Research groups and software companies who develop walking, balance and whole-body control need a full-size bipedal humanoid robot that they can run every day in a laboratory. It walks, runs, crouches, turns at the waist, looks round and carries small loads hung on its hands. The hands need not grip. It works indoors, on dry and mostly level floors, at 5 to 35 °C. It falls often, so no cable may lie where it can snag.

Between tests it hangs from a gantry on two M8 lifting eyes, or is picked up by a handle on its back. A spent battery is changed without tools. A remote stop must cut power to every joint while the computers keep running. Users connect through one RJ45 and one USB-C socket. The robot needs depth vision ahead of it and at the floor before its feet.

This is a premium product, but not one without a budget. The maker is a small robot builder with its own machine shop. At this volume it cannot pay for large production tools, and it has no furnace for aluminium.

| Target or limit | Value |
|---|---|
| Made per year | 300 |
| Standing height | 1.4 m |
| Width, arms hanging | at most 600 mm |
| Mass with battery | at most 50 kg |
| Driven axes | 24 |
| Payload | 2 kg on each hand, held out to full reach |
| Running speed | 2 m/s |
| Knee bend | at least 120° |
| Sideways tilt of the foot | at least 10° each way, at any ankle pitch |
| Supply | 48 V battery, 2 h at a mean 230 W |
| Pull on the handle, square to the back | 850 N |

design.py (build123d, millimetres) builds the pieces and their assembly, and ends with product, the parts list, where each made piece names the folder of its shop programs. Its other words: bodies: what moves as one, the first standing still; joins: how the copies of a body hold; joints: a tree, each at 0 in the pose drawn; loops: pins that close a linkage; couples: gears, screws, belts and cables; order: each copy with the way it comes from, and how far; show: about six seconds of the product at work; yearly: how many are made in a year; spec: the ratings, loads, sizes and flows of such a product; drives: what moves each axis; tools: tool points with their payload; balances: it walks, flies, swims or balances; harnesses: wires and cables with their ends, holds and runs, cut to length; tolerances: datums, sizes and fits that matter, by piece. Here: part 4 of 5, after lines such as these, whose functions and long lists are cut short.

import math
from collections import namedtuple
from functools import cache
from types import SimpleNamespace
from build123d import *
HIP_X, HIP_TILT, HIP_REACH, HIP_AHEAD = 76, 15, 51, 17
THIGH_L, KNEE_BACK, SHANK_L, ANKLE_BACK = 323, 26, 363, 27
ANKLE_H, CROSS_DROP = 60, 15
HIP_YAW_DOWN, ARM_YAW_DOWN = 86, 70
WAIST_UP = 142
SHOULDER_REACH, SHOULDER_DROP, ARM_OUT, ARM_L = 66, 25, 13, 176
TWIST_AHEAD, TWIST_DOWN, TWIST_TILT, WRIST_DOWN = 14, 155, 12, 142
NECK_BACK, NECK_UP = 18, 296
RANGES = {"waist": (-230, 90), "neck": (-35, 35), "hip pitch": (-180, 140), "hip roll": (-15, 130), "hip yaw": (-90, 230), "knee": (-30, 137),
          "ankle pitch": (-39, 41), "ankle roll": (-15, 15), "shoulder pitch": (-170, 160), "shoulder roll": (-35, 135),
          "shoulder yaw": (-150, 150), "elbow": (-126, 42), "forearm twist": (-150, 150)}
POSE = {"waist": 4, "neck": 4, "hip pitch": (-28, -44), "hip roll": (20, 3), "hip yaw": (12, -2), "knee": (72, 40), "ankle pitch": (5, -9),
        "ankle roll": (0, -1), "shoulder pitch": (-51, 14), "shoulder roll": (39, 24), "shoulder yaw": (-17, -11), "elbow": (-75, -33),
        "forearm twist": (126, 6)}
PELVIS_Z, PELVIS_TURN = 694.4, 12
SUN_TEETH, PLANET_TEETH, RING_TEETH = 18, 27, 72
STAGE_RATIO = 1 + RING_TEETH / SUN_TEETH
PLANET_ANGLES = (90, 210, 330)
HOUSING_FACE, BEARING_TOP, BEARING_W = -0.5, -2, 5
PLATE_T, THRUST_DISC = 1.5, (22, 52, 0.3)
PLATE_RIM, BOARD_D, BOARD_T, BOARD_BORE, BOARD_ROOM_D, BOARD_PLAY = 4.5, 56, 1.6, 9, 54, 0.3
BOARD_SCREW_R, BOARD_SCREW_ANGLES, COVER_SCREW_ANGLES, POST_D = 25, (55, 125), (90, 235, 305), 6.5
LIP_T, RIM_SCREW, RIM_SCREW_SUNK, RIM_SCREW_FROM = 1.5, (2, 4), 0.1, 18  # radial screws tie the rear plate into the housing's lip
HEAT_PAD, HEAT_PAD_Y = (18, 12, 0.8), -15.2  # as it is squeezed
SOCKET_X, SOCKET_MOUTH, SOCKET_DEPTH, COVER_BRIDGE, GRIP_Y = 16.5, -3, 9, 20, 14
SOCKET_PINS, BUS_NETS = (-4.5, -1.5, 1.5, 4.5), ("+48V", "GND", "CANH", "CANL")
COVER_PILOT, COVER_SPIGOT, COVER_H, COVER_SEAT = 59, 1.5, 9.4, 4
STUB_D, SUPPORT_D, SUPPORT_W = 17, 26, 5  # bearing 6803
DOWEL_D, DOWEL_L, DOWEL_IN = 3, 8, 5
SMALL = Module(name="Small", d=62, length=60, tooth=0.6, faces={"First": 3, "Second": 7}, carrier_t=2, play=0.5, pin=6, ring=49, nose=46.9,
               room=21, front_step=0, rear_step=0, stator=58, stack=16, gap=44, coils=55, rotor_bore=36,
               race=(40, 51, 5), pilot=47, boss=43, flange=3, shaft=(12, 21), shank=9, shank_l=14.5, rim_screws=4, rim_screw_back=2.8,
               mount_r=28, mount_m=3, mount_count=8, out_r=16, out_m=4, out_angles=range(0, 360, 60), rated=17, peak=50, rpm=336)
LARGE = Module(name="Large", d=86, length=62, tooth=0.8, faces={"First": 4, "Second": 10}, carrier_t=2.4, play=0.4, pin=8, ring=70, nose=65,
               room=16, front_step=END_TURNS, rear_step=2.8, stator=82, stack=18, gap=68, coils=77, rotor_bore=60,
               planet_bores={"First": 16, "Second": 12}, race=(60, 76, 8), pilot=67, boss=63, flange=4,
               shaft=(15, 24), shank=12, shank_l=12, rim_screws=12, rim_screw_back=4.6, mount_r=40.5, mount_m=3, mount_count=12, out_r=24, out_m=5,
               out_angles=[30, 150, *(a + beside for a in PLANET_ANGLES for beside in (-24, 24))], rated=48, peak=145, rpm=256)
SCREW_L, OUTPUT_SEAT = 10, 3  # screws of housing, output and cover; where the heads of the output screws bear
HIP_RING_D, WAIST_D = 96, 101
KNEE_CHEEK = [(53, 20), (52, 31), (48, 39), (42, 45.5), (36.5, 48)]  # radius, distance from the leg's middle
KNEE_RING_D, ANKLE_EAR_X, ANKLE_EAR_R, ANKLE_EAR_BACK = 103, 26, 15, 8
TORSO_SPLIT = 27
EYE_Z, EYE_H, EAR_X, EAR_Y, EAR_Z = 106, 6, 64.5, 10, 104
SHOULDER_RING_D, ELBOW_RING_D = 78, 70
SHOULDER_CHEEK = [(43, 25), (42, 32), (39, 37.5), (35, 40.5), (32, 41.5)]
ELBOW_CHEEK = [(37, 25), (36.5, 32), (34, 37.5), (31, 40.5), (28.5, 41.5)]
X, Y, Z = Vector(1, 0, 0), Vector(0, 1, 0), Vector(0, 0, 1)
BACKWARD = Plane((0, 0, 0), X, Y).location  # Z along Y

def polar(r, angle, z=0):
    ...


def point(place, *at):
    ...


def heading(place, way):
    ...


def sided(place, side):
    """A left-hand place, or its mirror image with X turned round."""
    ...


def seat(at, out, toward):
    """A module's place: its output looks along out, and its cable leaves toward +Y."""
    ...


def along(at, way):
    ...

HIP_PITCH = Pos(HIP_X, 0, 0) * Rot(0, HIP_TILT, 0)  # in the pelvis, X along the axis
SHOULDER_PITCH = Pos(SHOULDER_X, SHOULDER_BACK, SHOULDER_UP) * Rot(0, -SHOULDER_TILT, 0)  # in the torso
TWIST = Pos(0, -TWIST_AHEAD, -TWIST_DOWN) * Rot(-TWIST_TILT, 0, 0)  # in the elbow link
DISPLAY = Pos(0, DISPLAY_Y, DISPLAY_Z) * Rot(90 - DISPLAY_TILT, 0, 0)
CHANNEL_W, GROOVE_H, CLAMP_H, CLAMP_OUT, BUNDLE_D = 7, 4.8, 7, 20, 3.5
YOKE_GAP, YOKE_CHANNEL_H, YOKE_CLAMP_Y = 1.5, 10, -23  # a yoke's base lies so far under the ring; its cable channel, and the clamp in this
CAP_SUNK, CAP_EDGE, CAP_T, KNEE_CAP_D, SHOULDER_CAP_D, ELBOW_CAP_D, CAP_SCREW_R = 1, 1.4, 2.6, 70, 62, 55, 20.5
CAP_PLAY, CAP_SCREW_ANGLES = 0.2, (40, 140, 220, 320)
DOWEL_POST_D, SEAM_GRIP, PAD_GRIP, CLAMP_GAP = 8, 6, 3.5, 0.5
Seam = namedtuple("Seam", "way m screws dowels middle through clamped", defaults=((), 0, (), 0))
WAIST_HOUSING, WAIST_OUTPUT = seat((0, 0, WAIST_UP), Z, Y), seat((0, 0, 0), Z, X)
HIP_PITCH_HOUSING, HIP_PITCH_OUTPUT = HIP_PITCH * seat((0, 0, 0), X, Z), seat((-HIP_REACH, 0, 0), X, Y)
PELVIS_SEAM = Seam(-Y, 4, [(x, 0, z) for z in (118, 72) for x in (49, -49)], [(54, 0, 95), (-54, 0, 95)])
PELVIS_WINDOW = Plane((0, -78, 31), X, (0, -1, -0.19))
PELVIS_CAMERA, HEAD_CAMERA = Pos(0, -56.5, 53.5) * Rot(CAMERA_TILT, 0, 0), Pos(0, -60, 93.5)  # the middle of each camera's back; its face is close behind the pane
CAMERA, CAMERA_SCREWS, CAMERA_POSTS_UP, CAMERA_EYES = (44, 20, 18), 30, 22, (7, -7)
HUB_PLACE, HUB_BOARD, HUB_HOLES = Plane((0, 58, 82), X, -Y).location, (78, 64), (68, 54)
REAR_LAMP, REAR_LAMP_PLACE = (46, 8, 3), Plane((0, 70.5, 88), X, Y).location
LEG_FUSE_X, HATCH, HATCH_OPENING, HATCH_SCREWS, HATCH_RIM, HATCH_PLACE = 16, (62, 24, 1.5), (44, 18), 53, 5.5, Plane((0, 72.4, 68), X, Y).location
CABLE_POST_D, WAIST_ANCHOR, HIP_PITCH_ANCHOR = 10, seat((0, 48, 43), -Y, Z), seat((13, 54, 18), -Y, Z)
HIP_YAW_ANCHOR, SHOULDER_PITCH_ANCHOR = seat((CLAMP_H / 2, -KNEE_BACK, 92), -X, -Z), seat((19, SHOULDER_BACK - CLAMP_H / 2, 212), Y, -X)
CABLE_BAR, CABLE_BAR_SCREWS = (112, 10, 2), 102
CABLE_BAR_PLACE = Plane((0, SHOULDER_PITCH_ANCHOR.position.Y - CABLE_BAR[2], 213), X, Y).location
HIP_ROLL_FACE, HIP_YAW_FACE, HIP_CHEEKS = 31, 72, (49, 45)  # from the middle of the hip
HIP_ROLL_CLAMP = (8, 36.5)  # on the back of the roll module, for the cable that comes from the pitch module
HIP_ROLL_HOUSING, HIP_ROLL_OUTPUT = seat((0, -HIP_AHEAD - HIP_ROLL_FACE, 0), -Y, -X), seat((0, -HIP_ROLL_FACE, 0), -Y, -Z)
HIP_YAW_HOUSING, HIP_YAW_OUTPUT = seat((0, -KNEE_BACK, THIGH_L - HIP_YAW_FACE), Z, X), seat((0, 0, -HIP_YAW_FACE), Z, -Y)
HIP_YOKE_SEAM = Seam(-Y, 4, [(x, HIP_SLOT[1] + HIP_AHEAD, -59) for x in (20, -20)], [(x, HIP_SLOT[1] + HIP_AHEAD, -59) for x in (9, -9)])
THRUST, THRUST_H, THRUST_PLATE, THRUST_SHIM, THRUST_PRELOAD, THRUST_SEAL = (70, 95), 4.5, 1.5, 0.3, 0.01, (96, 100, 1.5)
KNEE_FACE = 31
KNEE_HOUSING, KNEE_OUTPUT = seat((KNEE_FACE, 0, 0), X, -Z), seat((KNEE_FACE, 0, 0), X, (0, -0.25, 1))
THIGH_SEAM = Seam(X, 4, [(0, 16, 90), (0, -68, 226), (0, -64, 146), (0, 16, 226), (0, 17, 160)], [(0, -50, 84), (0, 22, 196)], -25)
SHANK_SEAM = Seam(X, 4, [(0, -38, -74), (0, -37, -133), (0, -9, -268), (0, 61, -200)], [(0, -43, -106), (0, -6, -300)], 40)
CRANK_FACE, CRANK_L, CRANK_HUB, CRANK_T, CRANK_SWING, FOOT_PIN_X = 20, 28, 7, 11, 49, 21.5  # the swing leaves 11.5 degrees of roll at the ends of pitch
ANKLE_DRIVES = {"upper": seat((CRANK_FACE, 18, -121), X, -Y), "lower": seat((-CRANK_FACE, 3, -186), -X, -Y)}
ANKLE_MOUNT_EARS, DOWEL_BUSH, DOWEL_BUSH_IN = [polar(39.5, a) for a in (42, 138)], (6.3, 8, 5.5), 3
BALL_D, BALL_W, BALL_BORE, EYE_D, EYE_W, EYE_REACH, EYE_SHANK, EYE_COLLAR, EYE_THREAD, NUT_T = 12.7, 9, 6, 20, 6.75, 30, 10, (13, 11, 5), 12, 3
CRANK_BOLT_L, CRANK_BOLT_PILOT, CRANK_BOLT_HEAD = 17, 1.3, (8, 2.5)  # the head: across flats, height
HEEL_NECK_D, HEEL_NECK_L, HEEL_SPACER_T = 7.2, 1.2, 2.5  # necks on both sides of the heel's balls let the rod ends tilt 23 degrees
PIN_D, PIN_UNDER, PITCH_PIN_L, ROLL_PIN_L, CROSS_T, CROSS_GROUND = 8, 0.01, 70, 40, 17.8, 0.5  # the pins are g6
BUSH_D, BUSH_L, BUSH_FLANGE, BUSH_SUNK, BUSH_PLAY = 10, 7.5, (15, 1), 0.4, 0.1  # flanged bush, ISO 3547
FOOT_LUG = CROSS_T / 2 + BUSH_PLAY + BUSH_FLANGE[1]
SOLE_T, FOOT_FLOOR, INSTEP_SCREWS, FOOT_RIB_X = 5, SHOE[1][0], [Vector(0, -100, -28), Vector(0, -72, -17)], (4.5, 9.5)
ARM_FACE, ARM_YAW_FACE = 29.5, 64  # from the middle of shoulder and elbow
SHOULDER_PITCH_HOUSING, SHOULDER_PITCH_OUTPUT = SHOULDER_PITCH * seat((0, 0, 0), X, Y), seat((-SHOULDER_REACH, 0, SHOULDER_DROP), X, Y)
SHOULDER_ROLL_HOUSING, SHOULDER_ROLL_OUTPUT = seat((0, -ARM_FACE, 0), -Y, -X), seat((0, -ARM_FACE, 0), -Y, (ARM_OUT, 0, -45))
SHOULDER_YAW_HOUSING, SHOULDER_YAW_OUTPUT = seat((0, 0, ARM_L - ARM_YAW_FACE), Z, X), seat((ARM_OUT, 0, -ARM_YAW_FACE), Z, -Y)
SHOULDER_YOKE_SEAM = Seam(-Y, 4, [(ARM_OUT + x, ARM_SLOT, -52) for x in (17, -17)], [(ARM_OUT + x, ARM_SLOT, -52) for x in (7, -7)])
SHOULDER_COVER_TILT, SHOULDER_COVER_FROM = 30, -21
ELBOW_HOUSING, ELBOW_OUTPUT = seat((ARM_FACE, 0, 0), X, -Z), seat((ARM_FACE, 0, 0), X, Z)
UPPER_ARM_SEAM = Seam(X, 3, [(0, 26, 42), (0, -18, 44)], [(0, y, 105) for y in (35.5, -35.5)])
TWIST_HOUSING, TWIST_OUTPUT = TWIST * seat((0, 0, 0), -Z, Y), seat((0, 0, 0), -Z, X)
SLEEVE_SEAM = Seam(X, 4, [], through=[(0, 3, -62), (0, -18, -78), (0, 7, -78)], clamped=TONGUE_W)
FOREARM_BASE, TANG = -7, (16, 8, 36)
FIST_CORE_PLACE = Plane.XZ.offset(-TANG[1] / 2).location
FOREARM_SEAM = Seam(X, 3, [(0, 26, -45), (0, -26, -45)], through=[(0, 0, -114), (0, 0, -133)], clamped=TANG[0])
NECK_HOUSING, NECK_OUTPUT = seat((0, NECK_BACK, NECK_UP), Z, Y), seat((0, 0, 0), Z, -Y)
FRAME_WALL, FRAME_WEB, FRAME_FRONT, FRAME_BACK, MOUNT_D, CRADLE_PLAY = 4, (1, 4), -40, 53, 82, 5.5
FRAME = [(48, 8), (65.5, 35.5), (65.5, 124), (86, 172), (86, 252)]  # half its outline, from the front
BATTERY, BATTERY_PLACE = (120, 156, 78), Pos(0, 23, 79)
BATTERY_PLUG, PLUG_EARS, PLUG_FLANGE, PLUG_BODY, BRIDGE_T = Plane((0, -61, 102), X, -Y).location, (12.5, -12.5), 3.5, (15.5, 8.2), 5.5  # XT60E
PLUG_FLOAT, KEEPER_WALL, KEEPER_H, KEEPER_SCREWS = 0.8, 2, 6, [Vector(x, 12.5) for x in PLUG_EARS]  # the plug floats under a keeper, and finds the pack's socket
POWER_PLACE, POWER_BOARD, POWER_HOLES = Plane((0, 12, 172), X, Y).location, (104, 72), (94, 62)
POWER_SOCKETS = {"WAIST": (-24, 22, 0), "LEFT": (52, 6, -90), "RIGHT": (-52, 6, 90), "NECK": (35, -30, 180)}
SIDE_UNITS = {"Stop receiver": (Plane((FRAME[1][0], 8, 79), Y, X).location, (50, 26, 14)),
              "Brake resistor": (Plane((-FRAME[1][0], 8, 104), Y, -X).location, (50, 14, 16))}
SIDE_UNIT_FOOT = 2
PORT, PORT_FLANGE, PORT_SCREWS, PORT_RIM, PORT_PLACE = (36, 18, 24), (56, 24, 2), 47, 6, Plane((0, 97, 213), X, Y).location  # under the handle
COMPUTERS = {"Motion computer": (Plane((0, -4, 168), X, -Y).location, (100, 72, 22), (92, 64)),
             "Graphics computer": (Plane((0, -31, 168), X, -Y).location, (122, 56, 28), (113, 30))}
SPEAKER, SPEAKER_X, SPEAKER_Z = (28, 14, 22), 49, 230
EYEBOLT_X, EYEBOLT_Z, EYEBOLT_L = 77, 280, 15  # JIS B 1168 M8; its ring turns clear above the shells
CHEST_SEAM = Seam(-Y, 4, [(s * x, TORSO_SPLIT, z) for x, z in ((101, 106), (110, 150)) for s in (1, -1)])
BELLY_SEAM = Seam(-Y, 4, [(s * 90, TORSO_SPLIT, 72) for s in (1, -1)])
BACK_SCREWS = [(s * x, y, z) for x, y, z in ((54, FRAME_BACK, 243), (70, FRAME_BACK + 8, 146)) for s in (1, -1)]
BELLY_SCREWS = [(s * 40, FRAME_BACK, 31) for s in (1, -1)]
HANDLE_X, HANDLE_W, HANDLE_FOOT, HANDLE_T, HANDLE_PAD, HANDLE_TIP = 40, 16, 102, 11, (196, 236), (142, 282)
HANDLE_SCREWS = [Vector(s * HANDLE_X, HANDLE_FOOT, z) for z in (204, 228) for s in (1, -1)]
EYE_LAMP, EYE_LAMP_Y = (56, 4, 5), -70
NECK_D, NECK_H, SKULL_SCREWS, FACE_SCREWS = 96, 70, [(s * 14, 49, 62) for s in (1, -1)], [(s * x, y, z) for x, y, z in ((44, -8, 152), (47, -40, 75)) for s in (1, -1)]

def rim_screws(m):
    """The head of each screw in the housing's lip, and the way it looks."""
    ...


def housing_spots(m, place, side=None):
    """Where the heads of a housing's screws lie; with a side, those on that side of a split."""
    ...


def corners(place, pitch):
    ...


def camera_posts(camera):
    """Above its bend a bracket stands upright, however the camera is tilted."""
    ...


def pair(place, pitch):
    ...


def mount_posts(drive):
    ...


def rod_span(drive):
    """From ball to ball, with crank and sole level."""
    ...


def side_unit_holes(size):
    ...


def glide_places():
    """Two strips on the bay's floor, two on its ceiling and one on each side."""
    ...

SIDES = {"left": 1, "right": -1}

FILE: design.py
# Axis, the link it is on, the link it moves, its place on the first, its direction, and the second link's origin from there
CHAIN = [("waist", "pelvis", "torso", Pos(0, 0, WAIST_UP), Z, Pos()),
         ("neck", "torso", "head", Pos(0, NECK_BACK, NECK_UP), Z, Pos()),
         ("hip pitch", "pelvis", "hip", HIP_PITCH, X, Pos(HIP_REACH, 0, 0)),
         ("hip roll", "hip", "hip yoke", Pos(0, -HIP_AHEAD, 0) * Rot(0, -HIP_TILT, 0), -Y, Pos()),
         ("hip yaw", "hip yoke", "thigh", Pos(0, 0, -HIP_YAW_DOWN), Z, Pos(0, KNEE_BACK, HIP_YAW_DOWN - THIGH_L)),
         ("knee", "thigh", "shank", Pos(), X, Pos()),
         ("ankle pitch", "shank", "ankle cross", Pos(0, ANKLE_BACK, -SHANK_L), X, Pos()),
         ("ankle roll", "ankle cross", "foot", Pos(0, 0, -CROSS_DROP), -Y, Pos(0, 0, CROSS_DROP)),
         ("shoulder pitch", "torso", "shoulder", SHOULDER_PITCH, X, Pos(SHOULDER_REACH, 0, -SHOULDER_DROP)),
         ("shoulder roll", "shoulder", "shoulder yoke", Pos(), -Y, Pos()),
         ("shoulder yaw", "shoulder yoke", "upper arm", Pos(ARM_OUT, 0, -ARM_YAW_DOWN), Z, Pos(0, 0, ARM_YAW_DOWN - ARM_L)),
         ("elbow", "upper arm", "elbow link", Pos(), X, Pos()),
         ("forearm twist", "elbow link", "forearm", TWIST, Z, Pos())]
TRUNK = ("pelvis", "torso", "head", "waist", "neck")


def named(hand, name):
    return name if name in TRUNK else f"{hand} {name}"


def link_frames():
    frames, joints = {"pelvis": Pos(0, 0, PELVIS_Z) * Rot(0, 0, PELVIS_TURN)}, {}
    for k, (hand, side) in enumerate(SIDES.items()):
        for axis, on, moves, place, way, origin in CHAIN:
            angle = POSE[axis] if axis in TRUNK else POSE[axis][k]
            seat, way = frames[named(hand, on)] * sided(place, side), Vector(way.X, side * way.Y, side * way.Z)
            if named(hand, axis) not in joints:
                frames[named(hand, moves)] = seat * Location((0, 0, 0), way, angle) * sided(origin, side)
                joints[named(hand, axis)] = {"name": named(hand, axis), "type": "hinge", "on": named(hand, on), "moves": named(hand, moves), "at": seat.position,
                                             "axis": heading(seat, way), "range": [end - angle for end in RANGES[axis]]}
    return frames, joints


FRAMES, JOINTS = link_frames()

# ---------------------------------------------------------------- putting it together
# Caps, windows, collar, panel, display and speakers are held by adhesive tape that peels for service; the joins call it glue
PLACES, BODIES, JOINS, COUPLES, LOOPS, DRIVES, FASTENERS, FITTED, ANCHORS = {}, {"pelvis": []}, [], [], [], [], set(), {}, {}
FLIP = Rot(180, 0, 0)


class Link:

    def __init__(self, name, hand="left", frame=None):
        self.hand, self.side, self.body = hand, SIDES[hand], named(hand, name)
        self.frame = frame or FRAMES[self.body]

    def place(self, local=Location()):
        return self.frame * sided(local, self.side)

    def at(self, *local):
        return self.place(Pos(*local)).position

    def way(self, local):
        return self.at(local) - self.frame.position


def copy(piece, body, place):
    PLACES.setdefault(piece, []).append(place)
    name = f"{piece}-{len(PLACES[piece])}"
    BODIES.setdefault(body, []).append(name)
    return name


class Bench:
    """The steps of one sub-assembly."""

    def __init__(self, name):
        self.name, self.steps = name, []

    def put(self, names, way=None, travel=80, then=None, **joins):
        """Puts copies on from a way; joins name what holds them, as press=other."""
        names = [names] if isinstance(names, str) else names
        move = {} if way is None else {"from": way, "travel": travel} if then is None else {"path": [way * travel, then]}
        self.steps.append({"put": names, **move})
        JOINS.extend([name, other, kind] for kind, other in joins.items() for name in names)
        return names[0]

    def piece(self, piece, link, way=None, place=Location(), handed=False, **more):
        name = f"{link.hand.capitalize()} {piece.lower()}" if handed else piece
        return self.put(copy(name, link.body, link.place(place)), way and link.way(way), **more)

    def group(self, bench, way=None, travel=120, then=None):
        self.steps.append({"group": bench.name, "steps": bench.steps})
        self.put("@" + bench.name, way, travel, then)

    def screws(self, kind, d, length, link, heads, out, travel=None, then=None):
        """Screws whose heads bear at these points and look along out."""
        FASTENERS.add((kind, d, length))
        self.put([copy(screw_name(kind, d, length), link.body, link.place(along(p, out))) for p in heads], link.way(out), travel or length + 1, then)

    def housing_screws(self, m, link, place, side=None):
        self.screws("Countersunk", m.mount_m, SCREW_L, link, [point(place, p) for p in housing_spots(m, place, side)], heading(place, Z))

    def output_screws(self, m, link, place, grip=OUTPUT_SEAT, angles=None, **way_in):
        length = SCREW_L + 2 * math.floor((grip - OUTPUT_SEAT) / 2)
        self.screws("Cap", m.out_m, length, link, [point(place, polar(m.out_r, a, grip)) for a in angles or m.out_angles], heading(place, Z), **way_in)

    def dowels(self, link, seam, holder, out):
        self.put([copy("Dowel", link.body, link.place(along(Vector(p) - seam.way * DOWEL_L / 2, seam.way))) for p in seam.dowels], link.way(out), 10, press=holder)

    def seam_screws(self, link, seam):
        if seam.screws:
            self.screws("Cap", seam.m, SEAM_GRIP + 2 * seam.m, link, [Vector(p) - seam.way * SEAM_GRIP for p in seam.screws], -seam.way)
        if seam.through:
            length = 5 * round((seam.clamped + PAD_GRIP + 2 * seam.m) / 5)
            self.screws("Cap", seam.m, length, link, [Vector(p) - seam.way * (seam.clamped / 2 + PAD_GRIP) for p in seam.through], -seam.way)

    def bearing(self, piece, place, inner_body, outer_body, way):
        rings = [copy(f"{piece} inner ring", inner_body, place), copy(f"{piece} outer ring", outer_body, place)]
        self.put(rings, way)
        return rings


def screw_name(kind, d, length):
    return f"{kind} screw {'ST' if kind == 'Tapping' else 'M'}{d}x{length}"


def pressed(*pairs):
    JOINS.extend([*pair, "press"] for pair in pairs)


def spinner(name, on, place):
    JOINTS[name] = {"name": name, "type": "hinge", "on": on, "moves": name, "at": place.position, "axis": heading(place, Z)}
    return name


def planet_stage(bench, m, stage, joint, carrier, place, z, turn):
    """Three planets with their bearings, on a carrier that has turned so far from the ring's mark. It also returns the bearings' inner rings."""
    spots = [place * Rot(0, 0, turn + a) * Pos(m.orbit, 0, z) * Rot(0, 0, -turn * RING_TEETH / PLANET_TEETH) for a in PLANET_ANGLES]
    bodies = [spinner(f"{joint} {stage.lower()} planet {k}", carrier, p * Pos(0, 0, m.faces[stage] / 2)) for k, p in enumerate(spots, 1)]
    first = stage == "First"
    pieces, way = (("Large first planet", "Planet bearing outer ring"), -Z) if first else (("Large planet", "Large needle bearing"), Z)
    planets, races = ([copy(piece, b, p) for b, p in zip(bodies, spots)] for piece in pieces)
    inner = [copy("Planet bearing inner ring", carrier, p) for p in spots if first]
    bench.put(races + inner, heading(place, way))
    bench.put(planets, heading(place, way))
    pressed(*zip(races, planets))
    return list(zip(bodies, planets)), inner


def planet_pins(bench, stage, body, place, carrier):
    pins = [copy(f"{stage} planet pin", body, place * Pos(polar(LARGE.orbit, a))) for a in PLANET_ANGLES]
    bench.put(pins, heading(place, -Z), press=carrier)
    return pins


def own_gears(bench, m, joint, place, turn, sense, bodies, housing, front_plate, shaft):
    """The two stages of a large module, without the output carrier."""
    (fixed, rotor, output), front, mark, aside = bodies, heading(place, Z), PLANET_ANGLES[0], Bench(f"{joint} first carrier")
    at = lambda z, angle: place * Pos(0, 0, z) * Rot(0, 0, angle)
    carrier = spinner(f"{joint} carrier", output, at(m.stage_2, 0))
    sun = bench.put(copy(f"{m.name} first sun", rotor, at(m.stage_1, mark + turn * STAGE_RATIO ** 2)), front, press=shaft)
    ring = bench.put(copy(f"{m.name} ring gear", fixed, place), front, press=housing)
    bench.put(copy("Thrust disc", fixed, at(m.front_plate, 0)), front, glue=front_plate)
    plate = aside.put(copy(f"{m.name} first carrier", carrier, at(m.carrier, mark + turn * STAGE_RATIO)))
    pins = planet_pins(aside, "First", carrier, at(m.carrier, turn * STAGE_RATIO), plate)
    second_sun = aside.put(copy(f"{m.name} second sun", carrier, at(m.carrier, mark + turn * STAGE_RATIO)), front, press=plate)
    aside.put(copy("Thrust disc", carrier, at(m.carrier + m.carrier_t, 0)), front, glue=plate)
    first, inner_rings = planet_stage(aside, m, "First", joint, carrier, place, m.stage_1, turn * STAGE_RATIO)
    pressed(*zip(inner_rings, pins))
    bench.group(aside, front)
    second, _ = planet_stage(bench, m, "Second", joint, output, place, m.stage_2, turn)
    for stage, speed in ((first, STAGE_RATIO), (second, 1)):
        COUPLES.extend({"follows": b, "drive": joint, "ratio": -sense * speed * RING_TEETH / PLANET_TEETH, "between": [planet, ring]} for b, planet in stage)
    COUPLES.append({"follows": carrier, "drive": second[0][0], "ratio": -PLANET_TEETH / SUN_TEETH, "between": [second_sun, second[0][1]]})
    COUPLES.append({"follows": rotor, "drive": joint, "ratio": sense * STAGE_RATIO ** 2, "between": [sun, first[0][1]]})


def bought_gears(bench, aside, m, joint, place, turn, sense, bodies, housing, shaft, carrier):
    """The matched gear set of a small module. Its pins are pressed into the output carrier aside, last of all."""
    (fixed, rotor, output), front = bodies, heading(place, Z)
    sun = bench.put(copy("Gear set sun", rotor, place * Pos(0, 0, m.stage_1)), front, press=shaft)
    bench.put(copy("Gear set ring", fixed, place), front, press=housing)
    stages = aside.put(copy("Gear set planets", output, place * Rot(0, 0, turn)), -front, press=carrier)
    COUPLES.append({"follows": rotor, "drive": joint, "ratio": sense * STAGE_RATIO ** 2, "between": [sun, stages], "unit": True})

def joint_module(m, axis, holder, housing_seat, driven, output_seat, stub=False):
    """Builds the module of one axis aside: its housing is on the holder, its output on the driven link."""
    joint = named(holder.hand, axis)
    place, out = holder.place(housing_seat), driven.place(output_seat)
    front, bench, fixed, output = heading(place, Z), Bench(f"{joint} module"), holder.body, driven.body
    turn = math.degrees(math.atan2(heading(out, X).dot(heading(place, Y)), heading(out, X).dot(heading(place, X))))
    sense = round(front.dot(JOINTS[joint]["axis"])) * (1 if JOINTS[joint]["moves"] == output else -1)
    at = lambda z: place * Pos(0, 0, z)
    part = lambda piece, body, where: copy(f"{m.name} {piece}", body, where)
    rotor, span = spinner(f"{joint} rotor", fixed, at(m.motor)), m.room / 2 + 0.5

    housing = bench.put(part("housing", fixed, place))
    front_plate = bench.put(part("front plate", fixed, at(m.front_plate - PLATE_T) * FLIP), -front, press=housing)
    near = bench.bearing(f"{m.name} rotor bearing", at(m.motor + span - BEARING_W), rotor, fixed, -front)
    shaft = bench.put(part("rotor shaft", rotor, at(m.motor)), -front)
    magnets = bench.put(part("rotor", rotor, at(m.motor)), -front, glue=shaft)
    stator = bench.put(part("stator", fixed, at(m.motor)), -front, glue=housing)
    far = bench.bearing(f"{m.name} rotor bearing", at(m.motor - span), rotor, fixed, -front)
    rear_plate = bench.put(part("rear plate", fixed, at(m.rear_plate)), -front)
    FASTENERS.add(("Countersunk", *RIM_SCREW))
    for head, way in rim_screws(m):
        bench.put(copy(screw_name("Countersunk", *RIM_SCREW), fixed, place * along(head, way)), heading(place, way), RIM_SCREW[1] + 1)
    bench.put(part("rotor encoder ring", rotor, at(m.rear_plate)), -front, glue=shaft)

    aside = Bench(f"{joint} output")  # dowel, collar and tube are pressed while the carrier's bare back lies on the anvil
    carrier = aside.put(part("output carrier", output, out))
    aside.put(copy("Dowel", output, out * Pos(0, -m.out_r, -DOWEL_IN)), front, press=carrier)
    aside.bearing(f"{m.name} crossed roller bearing", at(m.race_back), output, fixed, front)
    aside.put(part("inner shim", output, out), front)
    aside.put(part("output collar", output, out), front, press=carrier)
    tube = aside.put(part("cable tube", output, out), front, press=carrier)
    if m is LARGE:
        own_gears(bench, m, joint, place, turn, sense, (fixed, rotor, output), housing, front_plate, shaft)
        planet_pins(aside, "Second", output, out * Pos(0, 0, m.carrier_back), carrier)
    else:
        bought_gears(bench, aside, m, joint, place, turn, sense, (fixed, rotor, output), housing, shaft, carrier)
    bench.group(aside, front)
    pressed((near[0], shaft), (far[0], shaft))
    JOINS.extend([[near[1], front_plate, "glue"], [far[1], rear_plate, "glue"]])
    bench.put(part("outer shim", fixed, place), front)
    bench.put(part("clamp ring", fixed, place), front, press=housing)
    bench.put(copy("Cable bush", output, out), front, glue=carrier)

    heads = lambda angles, z: [point(housing_seat, polar(BOARD_SCREW_R, a, z)) for a in angles]
    board = bench.put(copy("Drive board", fixed, at(m.board)), -front, solder=stator)
    bench.screws("Cap", 2, 6, holder, heads(BOARD_SCREW_ANGLES, m.board), heading(housing_seat, -Z))
    tail = Bench(f"{joint} output magnet")
    bell = tail.put(copy("Cable bell", output, at(m.board)), glue=tube)
    tail.put(copy("Output encoder ring", output, at(m.board)), front, glue=bell)
    bench.group(tail, -front)
    bench.put(copy("Heat pad", fixed, at(m.board - HEAT_PAD[2]) * Pos(0, HEAT_PAD_Y, 0)), -front, glue=board)
    lid, grip, floor = Bench(f"{joint} cover"), None, at(PLATE_T - m.length) * Pos(0, GRIP_Y, 0)
    cover = lid.put(copy("Stub cover" if stub else "Module cover", fixed, at(m.board)))
    if stub:  # in a fork the cable turns into the bore inside the cover
        grip = {"by": lid.put(copy("Cable clamp", fixed, floor), front, glue=cover), "at": point(floor, 0, 0, CLAMP_H / 2), "along": heading(place, Y)}
    bench.group(lid, -front)
    bench.screws("Cap", 2.5, SCREW_L, holder, heads(COVER_SCREW_ANGLES, m.board - COVER_SEAT), heading(housing_seat, -Z))
    last = cover if stub or axis.endswith(("crank", "twist")) else bench.put(copy("Grommet", fixed, at(-m.length)), -front, snap=cover)
    DRIVES.append({"joint": joint, "by": [stator, magnets], "rated": m.rated, "peak": m.peak, "speed": 6 * m.rpm, "brake": False})
    FITTED[joint] = SimpleNamespace(m=m, board=board, cover=cover, last=last, grip=grip, housing=housing, plate=rear_plate, holder=holder, seat=housing_seat,
                                    driven=driven, output=output_seat)
    return bench


def support_bearing(bench, joint):
    """Slides the bearing onto a module's stub, and returns its outer ring. Both rings are set in a low-strength compound, which a puller breaks for service."""
    f = FITTED[joint]
    place = f.holder.place(f.seat)
    inner, outer = bench.bearing("Support bearing", place * Pos(0, 0, -f.m.length - 0.5 - SUPPORT_W), f.holder.body, f.driven.body, heading(place, -Z))
    JOINS.append([inner, f.cover, "glue"])
    return outer


def thrust_bearing(bench, joint):
    """Returns the seal, which lies adhesive side up and sticks to the link that comes down on it."""
    f = FITTED[joint]
    bench.put([copy("Thrust bearing", f.holder.body, f.holder.place(f.seat)), copy("Thrust bearing plate", f.driven.body, f.driven.place(f.output))], f.holder.way(Z))
    bench.piece("Thrust bearing shim", f.driven, Z, f.output * Pos(0, 0, f.m.flange_top + THRUST_PLATE))
    return bench.piece("Thrust bearing seal", f.driven, Z, f.output * Pos(0, 0, f.m.link_face - THRUST_SEAL[2]))


def clamp_hold(bench, link, place, holder):
    return {"by": bench.piece("Cable clamp", link, heading(place, Z), place, travel=20, glue=holder),
            "at": link.at(point(place, 0, 0, CLAMP_H / 2)), "along": link.way(heading(place, Y))}


def cable_clamp(bench, joint, casting, place=None):
    """Grips the cable that leaves a module's output; on a cheek it lies in the channel under the cap."""
    f = FITTED[joint]
    f.clamp = clamp_hold(bench, f.driven, place or f.output * Pos(0, CLAMP_OUT, f.m.link_face), casting)


def yoke_clamp(bench, joint, yoke, ring_d):
    """Keeps the cable's bend into a yaw module still, so that only the run along the axis twists."""
    cable_clamp(bench, joint, yoke, Pos(FITTED[joint].output.position.X, YOKE_CLAMP_Y, -ring_d / 2 - YOKE_GAP - YOKE_CHANNEL_H))


def anchor(bench, axis, link, place, holder):
    """Grips the cable far behind a module, so that the joint's twist spreads over a long run."""
    ANCHORS[named(link.hand, axis)] = clamp_hold(bench, link, place, holder)


def cap_place(output, reach):
    """On a cheek, so far along the module's axis from its output face."""
    return output * Pos(0, 0, reach - CAP_SUNK) if reach > 0 else output * Pos(0, 0, reach + CAP_SUNK) * FLIP


def foot_bench(hand):
    foot, cross, bench = Link("foot", hand), Link("ankle cross", hand), Bench(f"{hand} foot")
    plate = bench.piece("Foot", foot)
    for way in (Y, -Y):
        bench.piece("Ankle bush", foot, -way, along(way * FOOT_LUG - Z * CROSS_DROP, way), travel=BUSH_L + 1, then=foot.way(Z) * 40, press=plate)
    bench.piece("Heel sleeve", foot, X, along(Y * CRANK_L, X), press=plate)
    block_ = bench.piece("Ankle cross", cross, Z)
    bench.piece("Roll pin", cross, Y, along((0, -ROLL_PIN_L / 2, -CROSS_DROP), Y), travel=100, press=block_)
    bench.piece("Instep", foot, Z)
    bench.piece("Pitch pin", cross, X, along((-PITCH_PIN_L / 2, 0, 0), X), press=block_)
    bench.screws("Tapping", 2.9, 9.5, foot, [p - Z * 3 for p in INSTEP_SCREWS], -Z, 50)
    bench.piece("Sole", foot, -Z, Pos(0, 0, -ANKLE_H), glue=plate)
    return bench


def ankle_drive(hand, level):
    """One ankle module with its mount, crank and rod."""
    shank, foot, drive, bench = Link("shank", hand), Link("foot", hand), ANKLE_DRIVES[level], Bench(f"{hand} {level} ankle drive")
    out, span = heading(drive, Z), rod_span(drive)
    heel, pin = along(out * FOOT_PIN_X + Y * CRANK_L, out), Pos(0, CRANK_L, CRANK_T + BALL_W / 2)
    lower = foot.at(heel.position)
    crank_at = lambda angle: drive * Rot(0, 0, 180 + angle)
    miss = lambda angle: (shank.place(crank_at(angle) * pin).position - lower).length - span
    angle = 0
    for _ in range(6):  # the crank's angle at which the rod reaches the foot
        angle -= miss(angle) * 0.01 / (miss(angle + 0.01) - miss(angle))
    output, crank, rod = crank_at(angle), Link(f"{level} ankle crank", hand, shank.frame), named(hand, f"{level} ankle rod")
    upper = crank.place(output * pin).position
    down = (lower - upper).normalized()
    spinner(crank.body, shank.body, shank.place(drive))
    JOINTS[crank.body]["range"] = [-CRANK_SWING - angle * shank.side, CRANK_SWING - angle * shank.side]
    JOINTS[rod] = {"name": rod, "type": "ball", "on": crank.body, "moves": rod, "at": upper, "axis": down}
    LOOPS.append({"between": [rod, foot.body], "at": lower, "axis": foot.way(out), "type": "ball"})

    bench.group(joint_module(SMALL, f"{level} ankle crank", shank, drive, crank, output))
    # The two cranks are a differential: together they pitch the foot, against each other they roll it.
    axis, other, share = ("pitch", "roll", 1) if level == "upper" else ("roll", "pitch", FOOT_PIN_X / CRANK_L)
    DRIVES[-1].update({"joint": f"{hand} ankle {axis}", "with": f"{hand} ankle {other}", "rated": round(2 * share * SMALL.rated), "peak": round(2 * share * SMALL.peak)})
    bench.piece("Ankle mount", shank, out, drive)
    bench.housing_screws(SMALL, shank, drive)
    bench.piece("Ankle crank", crank, out, output)
    bench.output_screws(SMALL, crank, output)
    across, link = (shank.way(out) - down * down.dot(shank.way(out))).normalized(), Bench(rod)
    link.put(copy(f"{'Long' if level == 'upper' else 'Short'} ankle rod", rod, along((upper + lower) / 2, down)))
    for at, way, holder, place in ((upper, down, crank, output * pin), (lower, -down, foot, heel)):
        link.put(copy("Lock nut", rod, seat(at + way * EYE_REACH, way, across)), -way, 20)
        link.put([copy("Rod end eye", rod, seat(at, across, way)), copy("Rod end ball", holder.body, holder.place(place))], -way, 20)
    bench.group(link, shank.way(out), 30)
    bench.piece("Crank bolt", crank, out, output * pin * Pos(0, 0, BALL_W / 2), travel=CRANK_BOLT_L + 1)
    return bench


def shank_bench(hand):
    thigh, shank, foot = (Link(name, hand) for name in ("thigh", "shank", "foot"))
    bench, cover = Bench(f"{hand} shank"), Bench(f"{hand} calf")
    for half, piece, (level, drive) in zip((bench, cover), ("Shank", "Calf cover"), ANKLE_DRIVES.items()):
        out, casting = heading(drive, Z), half.piece(piece, shank, handed=True)
        half.piece("Ankle bush", shank, -out, along(out * (ANKLE_EAR_X + BUSH_SUNK) + Vector(0, ANKLE_BACK, -SHANK_L), out), press=casting)
        half.piece("Crank needle bearing", shank, -out, drive, press=casting)
        for p in mount_posts(drive):
            half.piece("Dowel bush", shank, -out, along(p + out * DOWEL_BUSH_IN, -out), press=casting)
        half.group(ankle_drive(hand, level), shank.way(-out))
        half.screws("Cap", 6, 14, shank, [p - out * SMALL.flange for p in mount_posts(drive)], -out)
    bench.dowels(shank, SHANK_SEAM, f"{hand.capitalize()} shank-1", -X)
    bench.group(joint_module(LARGE, "knee", shank, KNEE_HOUSING, thigh, KNEE_OUTPUT, True), shank.way(-X))
    bench.housing_screws(LARGE, shank, KNEE_HOUSING)
    bench.group(foot_bench(hand), shank.way(-X))
    bench.group(cover, shank.way(-X))
    bench.seam_screws(shank, SHANK_SEAM)
    on_ball = lambda out, beyond=0: along(out * (FOOT_PIN_X + BALL_W / 2 + beyond) + Y * CRANK_L, out)
    bolt = Bench(f"{hand} heel bolt")
    bolt.piece("Heel bolt", foot, place=on_ball(X, HEEL_SPACER_T))
    bolt.piece("Heel spacer", foot, -X, on_ball(X))
    bench.group(bolt, foot.way(X))
    bench.piece("Heel spacer", foot, -X, on_ball(-X))
    bench.piece("Heel nut", foot, -X, on_ball(-X, HEEL_SPACER_T))
    return bench


def forked_bench(name, limb, seam, yaw_module, yaw_seat, lower, joint, anchors=()):
    """A thigh or an upper arm: its yaw module and the limb below it go into the outer half, and the inner half closes over them."""
    bench, f = Bench(limb.body), FITTED[joint]
    outer = bench.piece(f"{name} outer", limb, handed=True)
    if seam.dowels:
        bench.dowels(limb, seam, outer, -X)
    for axis, place in anchors:
        anchor(bench, axis, limb, place, outer)
    bench.group(yaw_module, limb.way(-X))
    bench.housing_screws(SMALL, limb, yaw_seat, X)
    bench.group(lower, limb.way(-X))
    bench.output_screws(f.m, limb, f.output)
    cable_clamp(bench, joint, outer)
    race = support_bearing(bench, joint)
    inner = bench.piece(f"{name} inner", limb, -X, handed=True, glue=race)
    bench.seam_screws(limb, seam)
    bench.housing_screws(SMALL, limb, yaw_seat, -X)
    return bench, outer, inner


def hang_limb(robot, limb, joint, seam, fork, cheek, handed):
    """Bolts a limb's yoke to its roll module, and closes the fork."""
    f = FITTED[joint]
    robot.group(limb, f.driven.way(-Y), 150)
    robot.output_screws(f.m, f.driven, f.output)
    cable_clamp(robot, joint, fork)
    race = support_bearing(robot, joint)
    rear = robot.piece(cheek, f.driven, Y, handed=handed, travel=40, glue=race)
    robot.seam_screws(f.driven, seam)
    return rear


def fit_leg(robot, hand):
    hip, yoke, thigh = (Link(name, hand) for name in ("hip", "hip yoke", "thigh"))
    lower, yaw = shank_bench(hand), joint_module(SMALL, "hip yaw", thigh, HIP_YAW_HOUSING, yoke, HIP_YAW_OUTPUT)
    leg, *halves = forked_bench("Thigh", thigh, THIGH_SEAM, yaw, HIP_YAW_HOUSING, lower, f"{hand} knee", [("hip yaw", HIP_YAW_ANCHOR)])
    for side, half in zip((1, -1), halves):
        leg.piece("Knee cap", thigh, X * side, cap_place(KNEE_OUTPUT, side * KNEE_CHEEK[-1][1] - KNEE_FACE), glue=half)
    seal = thrust_bearing(leg, f"{hand} hip yaw")
    fork = leg.piece("Hip yoke", yoke, Z, glue=seal)
    leg.output_screws(SMALL, yoke, HIP_YAW_OUTPUT)
    yoke_clamp(leg, f"{hand} hip yaw", fork, HIP_RING_D)
    leg.dowels(yoke, HIP_YOKE_SEAM, fork, Y)

    robot.put(copy("Hip link", hip.body, hip.frame * Rot(0, 90 - 90 * hip.side, 0)), hip.way(X))
    robot.output_screws(LARGE, hip, HIP_PITCH_OUTPUT)
    robot.group(joint_module(LARGE, "hip roll", hip, HIP_ROLL_HOUSING, yoke, HIP_ROLL_OUTPUT, True), hip.way(Y))
    robot.housing_screws(LARGE, hip, HIP_ROLL_HOUSING)
    cable_clamp(robot, f"{hand} hip pitch", FITTED[f"{hand} hip roll"].plate, HIP_ROLL_HOUSING * Pos(*HIP_ROLL_CLAMP, LARGE.board - COVER_SPIGOT) * FLIP * Rot(0, 0, -50))
    robot.put(copy("Hip cover", hip.body, PLACES["Hip link"][-1]), hip.way(X), snap=f"Large housing-{len(PLACES['Large housing'])}")
    rear = hang_limb(robot, leg, f"{hand} hip roll", HIP_YOKE_SEAM, fork, "Hip cheek", False)
    robot.piece("Hip cap", yoke, -Y, cap_place(HIP_ROLL_OUTPUT, HIP_CHEEKS[0] - HIP_ROLL_FACE) * Rot(0, 0, 180), travel=20, glue=fork)
    robot.piece("Knee cap", yoke, Y, cap_place(HIP_ROLL_OUTPUT, -HIP_CHEEKS[1] - HIP_ROLL_FACE), travel=20, glue=rear)


def forearm_bench(hand):
    arm, elbow, forearm, bench = Link("upper arm", hand), Link("elbow link", hand), Link("forearm", hand), Bench(f"{hand} forearm")
    bench.piece("Elbow link", elbow, handed=True)
    bench.group(joint_module(SMALL, "elbow", elbow, ELBOW_HOUSING, arm, ELBOW_OUTPUT, True), elbow.way(-X))
    bench.housing_screws(SMALL, elbow, ELBOW_HOUSING)
    bench.piece("Sleeve outer", elbow, X, handed=True)
    bench.group(joint_module(SMALL, "forearm twist", elbow, TWIST_HOUSING, forearm, TWIST_OUTPUT), elbow.way(-X))
    bench.piece("Sleeve inner", elbow, -X, handed=True)
    bench.housing_screws(SMALL, elbow, TWIST_HOUSING)  # they draw both halves onto the housing before these clamp the tongue
    bench.seam_screws(elbow, SLEEVE_SEAM)
    bench.piece("Forearm", forearm, -Z, handed=True)
    bench.output_screws(SMALL, forearm, TWIST_OUTPUT, -FOREARM_BASE)
    fist = Bench(f"{hand} fist")
    core = fist.piece("Fist core", forearm, place=Pos(0, 0, -WRIST_DOWN) * Rot(0, 0, 90 - 90 * forearm.side) * FIST_CORE_PLACE)
    fist.piece("Fist", forearm, -Z, Pos(0, 0, -WRIST_DOWN), handed=True, overmould=core)
    bench.group(fist, forearm.way(-Z))
    bench.piece("Forearm guard", forearm, X, handed=True)
    bench.seam_screws(forearm, FOREARM_SEAM)
    return bench


def fit_arm(robot, hand):
    shoulder, yoke, upper = (Link(name, hand) for name in ("shoulder", "shoulder yoke", "upper arm"))
    lower, yaw = forearm_bench(hand), joint_module(SMALL, "shoulder yaw", upper, SHOULDER_YAW_HOUSING, yoke, SHOULDER_YAW_OUTPUT)
    arm, _, inner = forked_bench("Upper arm", upper, UPPER_ARM_SEAM, yaw, SHOULDER_YAW_HOUSING, lower, f"{hand} elbow")
    cap = cap_place(ELBOW_OUTPUT, ELBOW_CHEEK[-1][1] - ARM_FACE)
    arm.piece("Outer elbow cap", upper, X, cap)
    arm.screws("Countersunk", 3, 8, upper, [point(cap, polar(CAP_SCREW_R, a, CAP_T - 0.2)) for a in CAP_SCREW_ANGLES], X)
    arm.piece("Inner elbow cap", upper, -X, cap_place(ELBOW_OUTPUT, -ELBOW_CHEEK[-1][1] - ARM_FACE), glue=inner)
    fork = arm.piece("Shoulder yoke", yoke, Z, handed=True)
    arm.output_screws(SMALL, yoke, SHOULDER_YAW_OUTPUT)
    yoke_clamp(arm, f"{hand} shoulder yaw", fork, SHOULDER_RING_D)
    arm.dowels(yoke, SHOULDER_YOKE_SEAM, fork, Y)

    robot.piece("Shoulder link", shoulder, X, handed=True)
    robot.output_screws(SMALL, shoulder, SHOULDER_PITCH_OUTPUT)
    robot.group(joint_module(SMALL, "shoulder roll", shoulder, SHOULDER_ROLL_HOUSING, yoke, SHOULDER_ROLL_OUTPUT, True), shoulder.way(Y))
    robot.housing_screws(SMALL, shoulder, SHOULDER_ROLL_HOUSING)
    robot.piece("Shoulder cover", shoulder, heading(Rot(0, -SHOULDER_COVER_TILT, 0), X), handed=True, snap=f"Small housing-{len(PLACES['Small housing'])}")
    rear = hang_limb(robot, arm, f"{hand} shoulder roll", SHOULDER_YOKE_SEAM, fork, "Shoulder cheek", True)
    for side, cheek in ((1, fork), (-1, rear)):
        robot.piece("Shoulder cap", yoke, -Y * side, cap_place(SHOULDER_ROLL_OUTPUT, side * SHOULDER_CHEEK[-1][1] - ARM_FACE), travel=20, glue=cheek)


def fit_camera(bench, link, place):
    unit, back = Bench(f"{link.body} camera"), heading(place, Y)
    unit.piece("Depth camera", link, place=place)
    if link.body == "head":
        unit.piece("Camera bracket", link, Y, place * Pos(0, 0, CAMERA_POSTS_UP / 2) * BACKWARD)
    else:
        unit.piece("Tilted camera bracket", link, back, place)
    unit.screws("Button", 3, 8, link, [p + back * 2 for p in pair(place, CAMERA_SCREWS)], back)
    bench.group(unit, link.way(Y))
    bench.screws(*(("Tapping", 2.9, 9.5) if link.body == "head" else ("Button", 3, 8)), link, [p + Y * 2 for p in camera_posts(place)], Y)


def fit_board(bench, piece, link, place, holes):
    out = heading(place, Z)
    bench.piece(piece, link, out, place)
    bench.screws("Button", 3, 8, link, [p + out * BOARD_T for p in corners(place, holes)], out)


def fit_strap(bench, piece, link, place, size, screws, length):
    out = heading(place, Z)
    plate = bench.piece(piece, link, out, place)
    bench.screws("Button", 3, length, link, [p + out * size[2] for p in pair(place, screws)], out)
    return plate


def fit_pelvis(robot):
    pelvis, front = Link("pelvis"), Bench("pelvis front")
    seats = [(SMALL, "waist", pelvis, WAIST_HOUSING, Link("torso"), WAIST_OUTPUT),
             *((LARGE, "hip pitch", Link("pelvis", hand), HIP_PITCH_HOUSING, Link("hip", hand), HIP_PITCH_OUTPUT) for hand in SIDES)]
    rear = robot.piece("Pelvis rear", pelvis)
    robot.piece("Rear lamp lens", pelvis, Y, REAR_LAMP_PLACE, glue=rear)
    fit_board(robot, "Hub board", pelvis, HUB_PLACE, HUB_HOLES)
    fit_strap(robot, "Fuse hatch", pelvis, HATCH_PLACE, HATCH, HATCH_SCREWS, 6)
    for (_, axis, holder, *_), place in zip(seats, (WAIST_ANCHOR, HIP_PITCH_ANCHOR, HIP_PITCH_ANCHOR)):
        anchor(robot, axis, holder, place, rear)
    for m, axis, holder, place, driven, output in seats:
        robot.group(joint_module(m, axis, holder, place, driven, output), pelvis.way(-Y))
        robot.housing_screws(m, holder, place, Y)
    casting = front.piece("Pelvis front", pelvis)
    front.dowels(pelvis, PELVIS_SEAM, casting, Y)
    front.piece("Pelvis window", pelvis, -Y, PELVIS_WINDOW.location, glue=casting)
    fit_camera(front, pelvis, PELVIS_CAMERA)
    robot.group(front, pelvis.way(-Y))
    robot.seam_screws(pelvis, PELVIS_SEAM)
    for m, _, holder, place, *_ in seats:
        robot.housing_screws(m, holder, place, -Y)


def fit_torso(robot):
    torso = Link("torso")
    seal = thrust_bearing(robot, "waist")
    frame = robot.piece("Torso frame", torso, Z, glue=seal)
    for way in (-Y, Y):  # down through the deck, from either side of the web
        angles = [a for a in SMALL.out_angles if point(WAIST_OUTPUT, polar(SMALL.out_r, a, 0)).dot(way) > 0]
        robot.output_screws(SMALL, torso, WAIST_OUTPUT, FRAME[0][1] + FRAME_WALL, angles, travel=130, then=torso.way(way) * 120)
    for axis, holder, place, driven, output in [("neck", torso, NECK_HOUSING, Link("head"), NECK_OUTPUT),
                                                *(("shoulder pitch", Link("torso", hand), SHOULDER_PITCH_HOUSING, Link("shoulder", hand), SHOULDER_PITCH_OUTPUT) for hand in SIDES)]:
        robot.group(joint_module(SMALL, axis, holder, place, driven, output), -holder.way(heading(place, Z)), CRADLE_PLAY - 0.5, torso.way(Y) * 120)
        robot.housing_screws(SMALL, holder, place)
    cable_clamp(robot, "waist", frame, Pos(-24, -34, FRAME[2][1]))
    fit_board(robot, "Power board", torso, POWER_PLACE, POWER_HOLES)
    robot.piece("Battery plug", torso, -Y, BATTERY_PLUG)
    robot.piece("Plug keeper", torso, -Y, BATTERY_PLUG)
    robot.screws("Button", 3, 10, torso, [point(BATTERY_PLUG, p + Z * KEEPER_H) for p in KEEPER_SCREWS], -Y)
    for place in glide_places():
        robot.piece("Battery glide", torso, Y, place, travel=110, glue=frame)
    for side in (1, -1):
        robot.piece("Speaker", torso, -Y, Pos(side * SPEAKER_X, FRAME_WEB[0], SPEAKER_Z), glue=frame)
    for piece, (place, _, holes) in COMPUTERS.items():
        fit_board(robot, piece, torso, place, holes)
    for piece, (place, size) in SIDE_UNITS.items():
        robot.piece(piece, torso, heading(place, Z), place)
        robot.screws("Button", 3, 6, torso, [point(place, p + Z * SIDE_UNIT_FOOT) for p in side_unit_holes(size)], heading(place, Z))
    robot.piece("Collar", torso, Z, Pos(0, NECK_BACK, 0), glue=frame)
    bar = fit_strap(robot, "Cable bar", torso, CABLE_BAR_PLACE, CABLE_BAR, CABLE_BAR_SCREWS, 8)
    for hand in SIDES:
        anchor(robot, "shoulder pitch", Link("torso", hand), SHOULDER_PITCH_ANCHOR, bar)


def close_torso(robot):
    torso, chest, back = Link("torso"), Bench("chest"), Bench("back")
    belly = robot.piece("Belly front", torso, -Y, travel=140)
    robot.piece("Belly rear", torso, Y, travel=120)
    robot.seam_screws(torso, BELLY_SEAM._replace(screws=BELLY_SEAM.screws + BELLY_SCREWS))
    shell, out = chest.piece("Chest", torso), heading(DISPLAY, Z)
    chest.piece("Display", torso, out, DISPLAY, glue=shell)
    chest.piece("Display bezel", torso, out, DISPLAY, glue=shell)
    for hand in SIDES:
        chest.piece("Speaker grille", Link("torso", hand), -Y, handed=True, glue=shell)
    robot.group(chest, torso.way(-Y), 150)
    back.piece("Back", torso)
    fit_strap(back, "Data port", torso, PORT_PLACE, PORT_FLANGE, PORT_SCREWS, 8)
    robot.group(back, torso.way(Y))
    robot.seam_screws(torso, CHEST_SEAM._replace(screws=CHEST_SEAM.screws + BACK_SCREWS))
    robot.piece("Chest panel", torso, -Y, glue=belly)
    robot.piece("Handle", torso, Y)
    robot.screws("Button", 6, 25, torso, [p + Y * HANDLE_T for p in HANDLE_SCREWS], Y)
    for x in (EYEBOLT_X, -EYEBOLT_X):
        robot.piece("Lifting eye", torso, Z, Pos(x, TORSO_SPLIT, EYEBOLT_Z))
    robot.piece("Battery", torso, Y, BATTERY_PLACE, travel=180, snap="Torso frame-1")


def fit_head(robot):
    head, face = Link("head"), Bench("face")
    robot.piece("Neck post", head, Z)
    robot.output_screws(SMALL, head, NECK_OUTPUT)
    robot.piece("Skull", head, Z, travel=120)
    robot.seam_screws(head, Seam(-Y, 4, SKULL_SCREWS))
    shell = face.piece("Face shell", head)
    face.piece("Visor window", head, -Y, glue=shell)
    guide = face.piece("Light guide", head, -Y, glue=shell)
    face.piece("Eye lamp", head, Y, Pos(0, EYE_LAMP_Y + EYE_LAMP[1], EYE_Z), glue=guide)
    fit_camera(face, head, HEAD_CAMERA)
    robot.group(face, head.way(-Y))
    robot.screws("Tapping", 2.9, 9.5, head, [Vector(p) + Y * 3 for p in FACE_SCREWS], Y, 120)


ROBOT = Bench("robot")
fit_pelvis(ROBOT)
for hand_ in SIDES:
    fit_leg(ROBOT, hand_)
fit_torso(ROBOT)
fit_head(ROBOT)
for hand_ in SIDES:
    fit_arm(ROBOT, hand_)
close_torso(ROBOT)

# ---------------------------------------------------------------- wiring
# 48 V, 16 A at a run: battery with its own button, 20 A main fuse (AWG14) and drive switch on the power board, then one outlet each for the waist with the legs
#     (15 A, AWG16), the arms and the neck (8 A, AWG18); the hub gives each leg a fuse of 10 A (AWG18). In PTFE these wires bear 20.9, 15.6 and 11.7 A.
#     A motor's phase current, up to 87 A, stays between it and its own board. The motion computer holds what all drives draw to each fuse's rating over
#     two seconds, and to twice that for the quarter second of a jump, which the fuses pass.
#     Each limb is a daisy chain of supply and CAN FD through its hollow joints. Every drive board feeds its own motor, thermistor and two encoders.
#     The four wires lie loose, unsheathed, so that each twists by itself. Where a joint turns more than a quarter turn each way they leave the cover on its axis.
#     What the joints feed back goes into the battery, or above 57.5 V into the brake resistor.
# 12 V, 5 A: converter on the power board, ahead of the switch, for both computers, their fans and the stop receiver.
#     The graphics computer feeds the cameras over their coax, and the display, eye lamp and speakers.
# 12 V, 5 V and 3.3 V, 0.3 A: made on the hub board for its inertial sensor and the rear lamp, and on each drive board.
# Data: the graphics computer has Ethernet and USB sockets in the back, and a Wi-Fi aerial in the plastic head; the motion computer is on its network.
# Stop: the receiver's relay and the motion computer's watchdog contact are in series; either makes the switch cut all drives, and the computers run on.
#     Each drive board then shorts its motor's windings, on the charge left in its capacitors.
HARNESSES = []
BUS_WIRES = ("AWG18 red PTFE flex", "AWG18 black PTFE flex", "AWG22 yellow PTFE flex", "AWG22 green PTFE flex")  # the CAN pair is twisted, and drawn straight
TRUNK_WIRES = ("AWG16 red PTFE flex", "AWG16 black PTFE flex", "AWG26 yellow PTFE flex", "AWG26 green PTFE flex")
PLUG_LEVEL = 4.5
# Free lengths between the plugs and holds of each harness
LOOP_L = 31  # from a drive's plug round to the hold in its cover
LENGTHS = {"hub": [55], "waist": [60, 370, 75], "neck": [90], "battery": [85, 80], "buses": [45], "motion supply": [50], "graphics supply": [85],
           "network": [50], "speaker 1": [55], "speaker 2": [55], "display": [95], "stop receiver": [95, 84], "brake resistor": [85, 66], "aerial": [42, 210, 33],
           "hip pitch": [75], "hip roll": [125, 185, 33], "hip yaw": [LOOP_L, 91, 48, 200, 115, 85], "knee": [100, 113, 91, LOOP_L],
           "upper ankle crank": [46, 90], "lower ankle crank": [125], "shoulder pitch": [95], "shoulder roll": [120, 165, 34],
           "shoulder yaw": [LOOP_L, 86, 39, 170], "elbow": [70, 86, LOOP_L], "forearm twist": [55, 65],
           "pelvis camera": [346], "head camera": [290], "eye lamp": [370], "wi-fi aerial": [36, 240], "ethernet": [165], "usb": [165]}


def harness(name, after, first, way, last, **contents):
    """One run from the first end over points and holds to the last."""
    lengths = iter(LENGTHS.get(name.removeprefix("left ").removeprefix("right "), ()))
    holds, run = {}, ["a", next(lengths, 0)]
    for stop in way:
        if isinstance(stop, dict):
            holds[f"hold {len(holds) + 1}"] = stop
            run += [f"hold {len(holds)}", next(lengths, 0)]
        else:
            run.append(stop)
    HARNESSES.append({"name": name, "after": after, "ends": {"a": first, "b": last}, "holds": holds, "runs": [run + ["b"]], **contents})


def bus(amps, source="", wires=BUS_WIRES):
    """Supply and CAN pair; on the hub and the power board the nets carry the name of their outlet."""
    return [[f"{net}_{source}>{net}" if source and net != "GND" else net, f"a.{k}", f"b.{k}", size, 0.05 if "CAN" in net else amps]
            for k, (net, size) in enumerate(zip(BUS_NETS, wires), 1)]


def leads(nets, size, amps):
    colours = ("red", "black", "yellow", "green", "blue", "white", "orange", "brown", "violet", "grey")
    return [[net, f"a.{k}", f"b.{k}", f"{size} {colour} PTFE", amps] for k, (net, colour) in enumerate(zip(nets.split(), colours), 1)]

def drive_plug(joint, x):
    """A plug is soldered on after its wires are threaded. Modules whose sockets will face a wall are plugged on the bench."""
    f = FITTED[joint]
    return {"board": f.board, "ref": "J1" if x * f.holder.side > 0 else "J2", "out": heading(f.holder.place(f.seat), Y), "fitted_in_place": True,
            "keyed": "both sockets of a drive are alike", **({"after": f.last} if joint.endswith(("yaw", "pitch", "waist")) else {})}


def unit_plug(piece, link, at, out, by, **more):
    return {"on": piece, "by": by, "at": link.at(at), "out": link.way(out), "row": link.way(X), **more}


def tape(piece, link, at, way):
    return {"by": "tape", "on": piece, "at": link.at(at), "along": link.way(way)}


def points(link, *local):
    return [link.at(p) for p in local]


def in_cover(joint, *local):
    f = FITTED[joint]
    return points(f.holder, *(point(f.seat, x, y, f.m.board - PLUG_LEVEL + z) for x, y, z in local))


def window(joint, x):
    return in_cover(joint, (x * SOCKET_X, 19, 0))


def bore(joint):
    """From inside the cover through the cable tube to the output."""
    f = FITTED[joint]
    return [*in_cover(joint, (0, 6, -0.5), (0, 0, 6)), *points(f.driven, point(f.output, 0, 0, -22), f.output.position)]


def through(joint, x):
    """A rubber clamp holds the wires on the cover's floor, so that the joint's twist stays off their plug."""
    return [*in_cover(joint, (x * 15.5, 17, 0.5), (x * 7.5, 23, 0)), FITTED[joint].grip, *bore(joint)]


def on_axis(joint):
    """From behind the cover straight through its grommet and the cable tube to the output."""
    f = FITTED[joint]
    return [*points(f.holder, point(f.seat, 0, 0, -f.m.length - 2)), *bore(joint)[1:]]


def cheek_way(joint, rim):
    """From the output along the channel under the cap, and in the groove past the other link's ring."""
    f = FITTED[joint]
    at, level = lambda y, z: f.driven.at(point(f.output, 0, y, z)), f.m.link_face + GROOVE_H / 2
    return [at(3, level - 0.5), at(11, level + 1), f.clamp, at(rim - 3, level)]


def wire_yoke(hand, limb, ring_d, amps, loop):
    """From a roll module through its yoke and the yaw module, and in a loop back to this one's socket."""
    roll, yaw = f"{hand} {limb} roll", f"{hand} {limb} yaw"
    link, x, face, floor = FITTED[roll].driven, FITTED[yaw].output.position.X, FITTED[roll].output.position.Y, -ring_d / 2 - 7.5
    way = [*through(roll, -1), *cheek_way(roll, ring_d / 2), link.at(x, face - 3, floor + 2), FITTED[yaw].clamp, link.at(x, -4, floor - 3),
           *on_axis(yaw)[::-1], *loop, *window(yaw, 1)]
    harness(yaw, f"@{FITTED[yaw].holder.body}", drive_plug(roll, -1), way, drive_plug(yaw, 1), wires=bus(amps))


def wire_leg(hand):
    pelvis, hip, thigh, shank = (Link(name, hand) for name in ("pelvis", "hip", "thigh", "shank"))
    pitch, roll, yaw, knee, upper, lower = (f"{hand} {axis}" for axis in ("hip pitch", "hip roll", "hip yaw", "knee", "upper ankle crank", "lower ankle crank"))
    hub = {"board": "Hub board-1", "ref": "J2" if hand == "left" else "J3", "out": pelvis.way(-Z), "keyed": "by length"}
    harness(pitch, f"@{pitch} module", hub, [pelvis.at(28, 34, 60), *window(pitch, 1)], drive_plug(pitch, 1), wires=bus(9, hand.upper()))
    loop = [*window(pitch, -1), *points(pelvis, (23, -10, 52), (16, 14, 56), (13, 42, 42)), ANCHORS[pitch], *points(pelvis, (11, 44, -6), (6, 26, -10), (4, 13, 4), (7, 3, 16))]
    harness(roll, f"@{roll} module", drive_plug(pitch, -1), [*loop, *on_axis(pitch), *points(hip, (-46, 2.5, 0), (-44.5, 8.3, 0.5)), FITTED[pitch].clamp, *window(roll, 1)], drive_plug(roll, 1), wires=bus(7.5))
    rising, wall = (tape(f"{hand.capitalize()} thigh outer-1", thigh, at, (0.12 * up, 0, up)) for at, up in (((44.5, -42, 140), 1), ((44.3, -20, 130), -1)))
    wire_yoke(hand, "hip", HIP_RING_D, 6.5, [ANCHORS[yaw], *points(thigh, (6, -30, 74), (20, -38, 76), (34, -42, 105)), {**rising, "after": f"@{hand} shank"}, thigh.at(41, -43, 180)])
    way = [*window(yaw, -1), thigh.at(40, -12, 186), wall, thigh.at(37, -17, 75), *cheek_way(knee, KNEE_RING_D / 2)[::-1], *through(knee, -1)[::-1]]
    harness(knee, f"@{hand} shank", drive_plug(yaw, -1), way, drive_plug(knee, -1), wires=bus(6))
    notch = tape(f"{hand.capitalize()} shank-1", shank, (-17, -18, -50), (0.3, 0, -0.95))
    way = [*window(knee, 1), *points(shank, (-25.2, -16.5, -36), (-23.5, -16.5, -42)), notch, *points(shank, (-15, -18, -66), (-25, -19, -88), (-33, -12, -103)), *window(upper, 1)]
    harness(upper, f"@{hand} knee module", drive_plug(knee, 1), way, drive_plug(upper, 1), wires=bus(1.4))
    way = [*window(upper, -1), *points(shank, (-30, -15, -139), (-16, -19, -143), (2, -25, -153), (21, -30, -164), (32, -23, -169))]
    harness(lower, f"@{hand} knee module", drive_plug(upper, -1), way, drive_plug(lower, -1), wires=bus(0.7))


def power_outlet(name):
    turn = POWER_SOCKETS[name][2]
    return {"board": "Power board-1", "ref": f"J{list(POWER_SOCKETS).index(name) + 1}", "out": Link("torso").way(heading(POWER_PLACE, polar(1, 90 + turn))), "keyed": "by length"}


def wire_arm(hand):
    torso, shoulder, upper, link = (Link(name, hand) for name in ("torso", "shoulder", "upper arm", "elbow link"))
    pitch, roll, yaw, elbow, twist = (f"{hand} {axis}" for axis in ("shoulder pitch", "shoulder roll", "shoulder yaw", "elbow", "forearm twist"))
    harness(pitch, "Power board-1", power_outlet(hand.upper()), [*points(torso, (74, 27, 169), (74, 50, 173), (74, 62, 184)), *window(pitch, 1)], drive_plug(pitch, 1), wires=bus(1.5, hand.upper()))
    strip = tape(FITTED[roll].housing, shoulder, (-28.6, 11, SOCKET_X), Y)
    loop = [*window(pitch, -1), *points(torso, (62, 60, 224), (24, 56, 215), (7, 42, 212)), ANCHORS[pitch]]
    way = [*loop, *on_axis(pitch), *points(shoulder, (-54, 0, 25), (-36, 1, 19)), strip, shoulder.at(-25.5, 24, SOCKET_X)]
    harness(roll, f"@{roll} module", drive_plug(pitch, -1), way, drive_plug(roll, 1), wires=bus(1.2))
    wire_yoke(hand, "shoulder", SHOULDER_RING_D, 0.8, points(upper, (6, -1, 43), (18, -4, 42.5), (29, -10, 48)))
    way = [*window(yaw, -1), *points(upper, (28, 11, 56), (32, 2, 48)), *cheek_way(elbow, ELBOW_RING_D / 2)[::-1], *through(elbow, 1)[::-1]]
    harness(elbow, f"@{hand} forearm", drive_plug(yaw, -1), way, drive_plug(elbow, 1), wires=bus(0.6))
    groove = tape(f"{hand.capitalize()} elbow link-1", link, (-10.2, SOCKET_X, -54), -Z)
    way = [*window(elbow, -1), *points(link, (-20, SOCKET_X, -30), (-12, SOCKET_X, -41)), groove, *points(link, (-11, SOCKET_X, -84), (-15, 15, -100))]
    harness(twist, f"@{twist} module", drive_plug(elbow, -1), way, drive_plug(twist, 1), wires=bus(0.3))
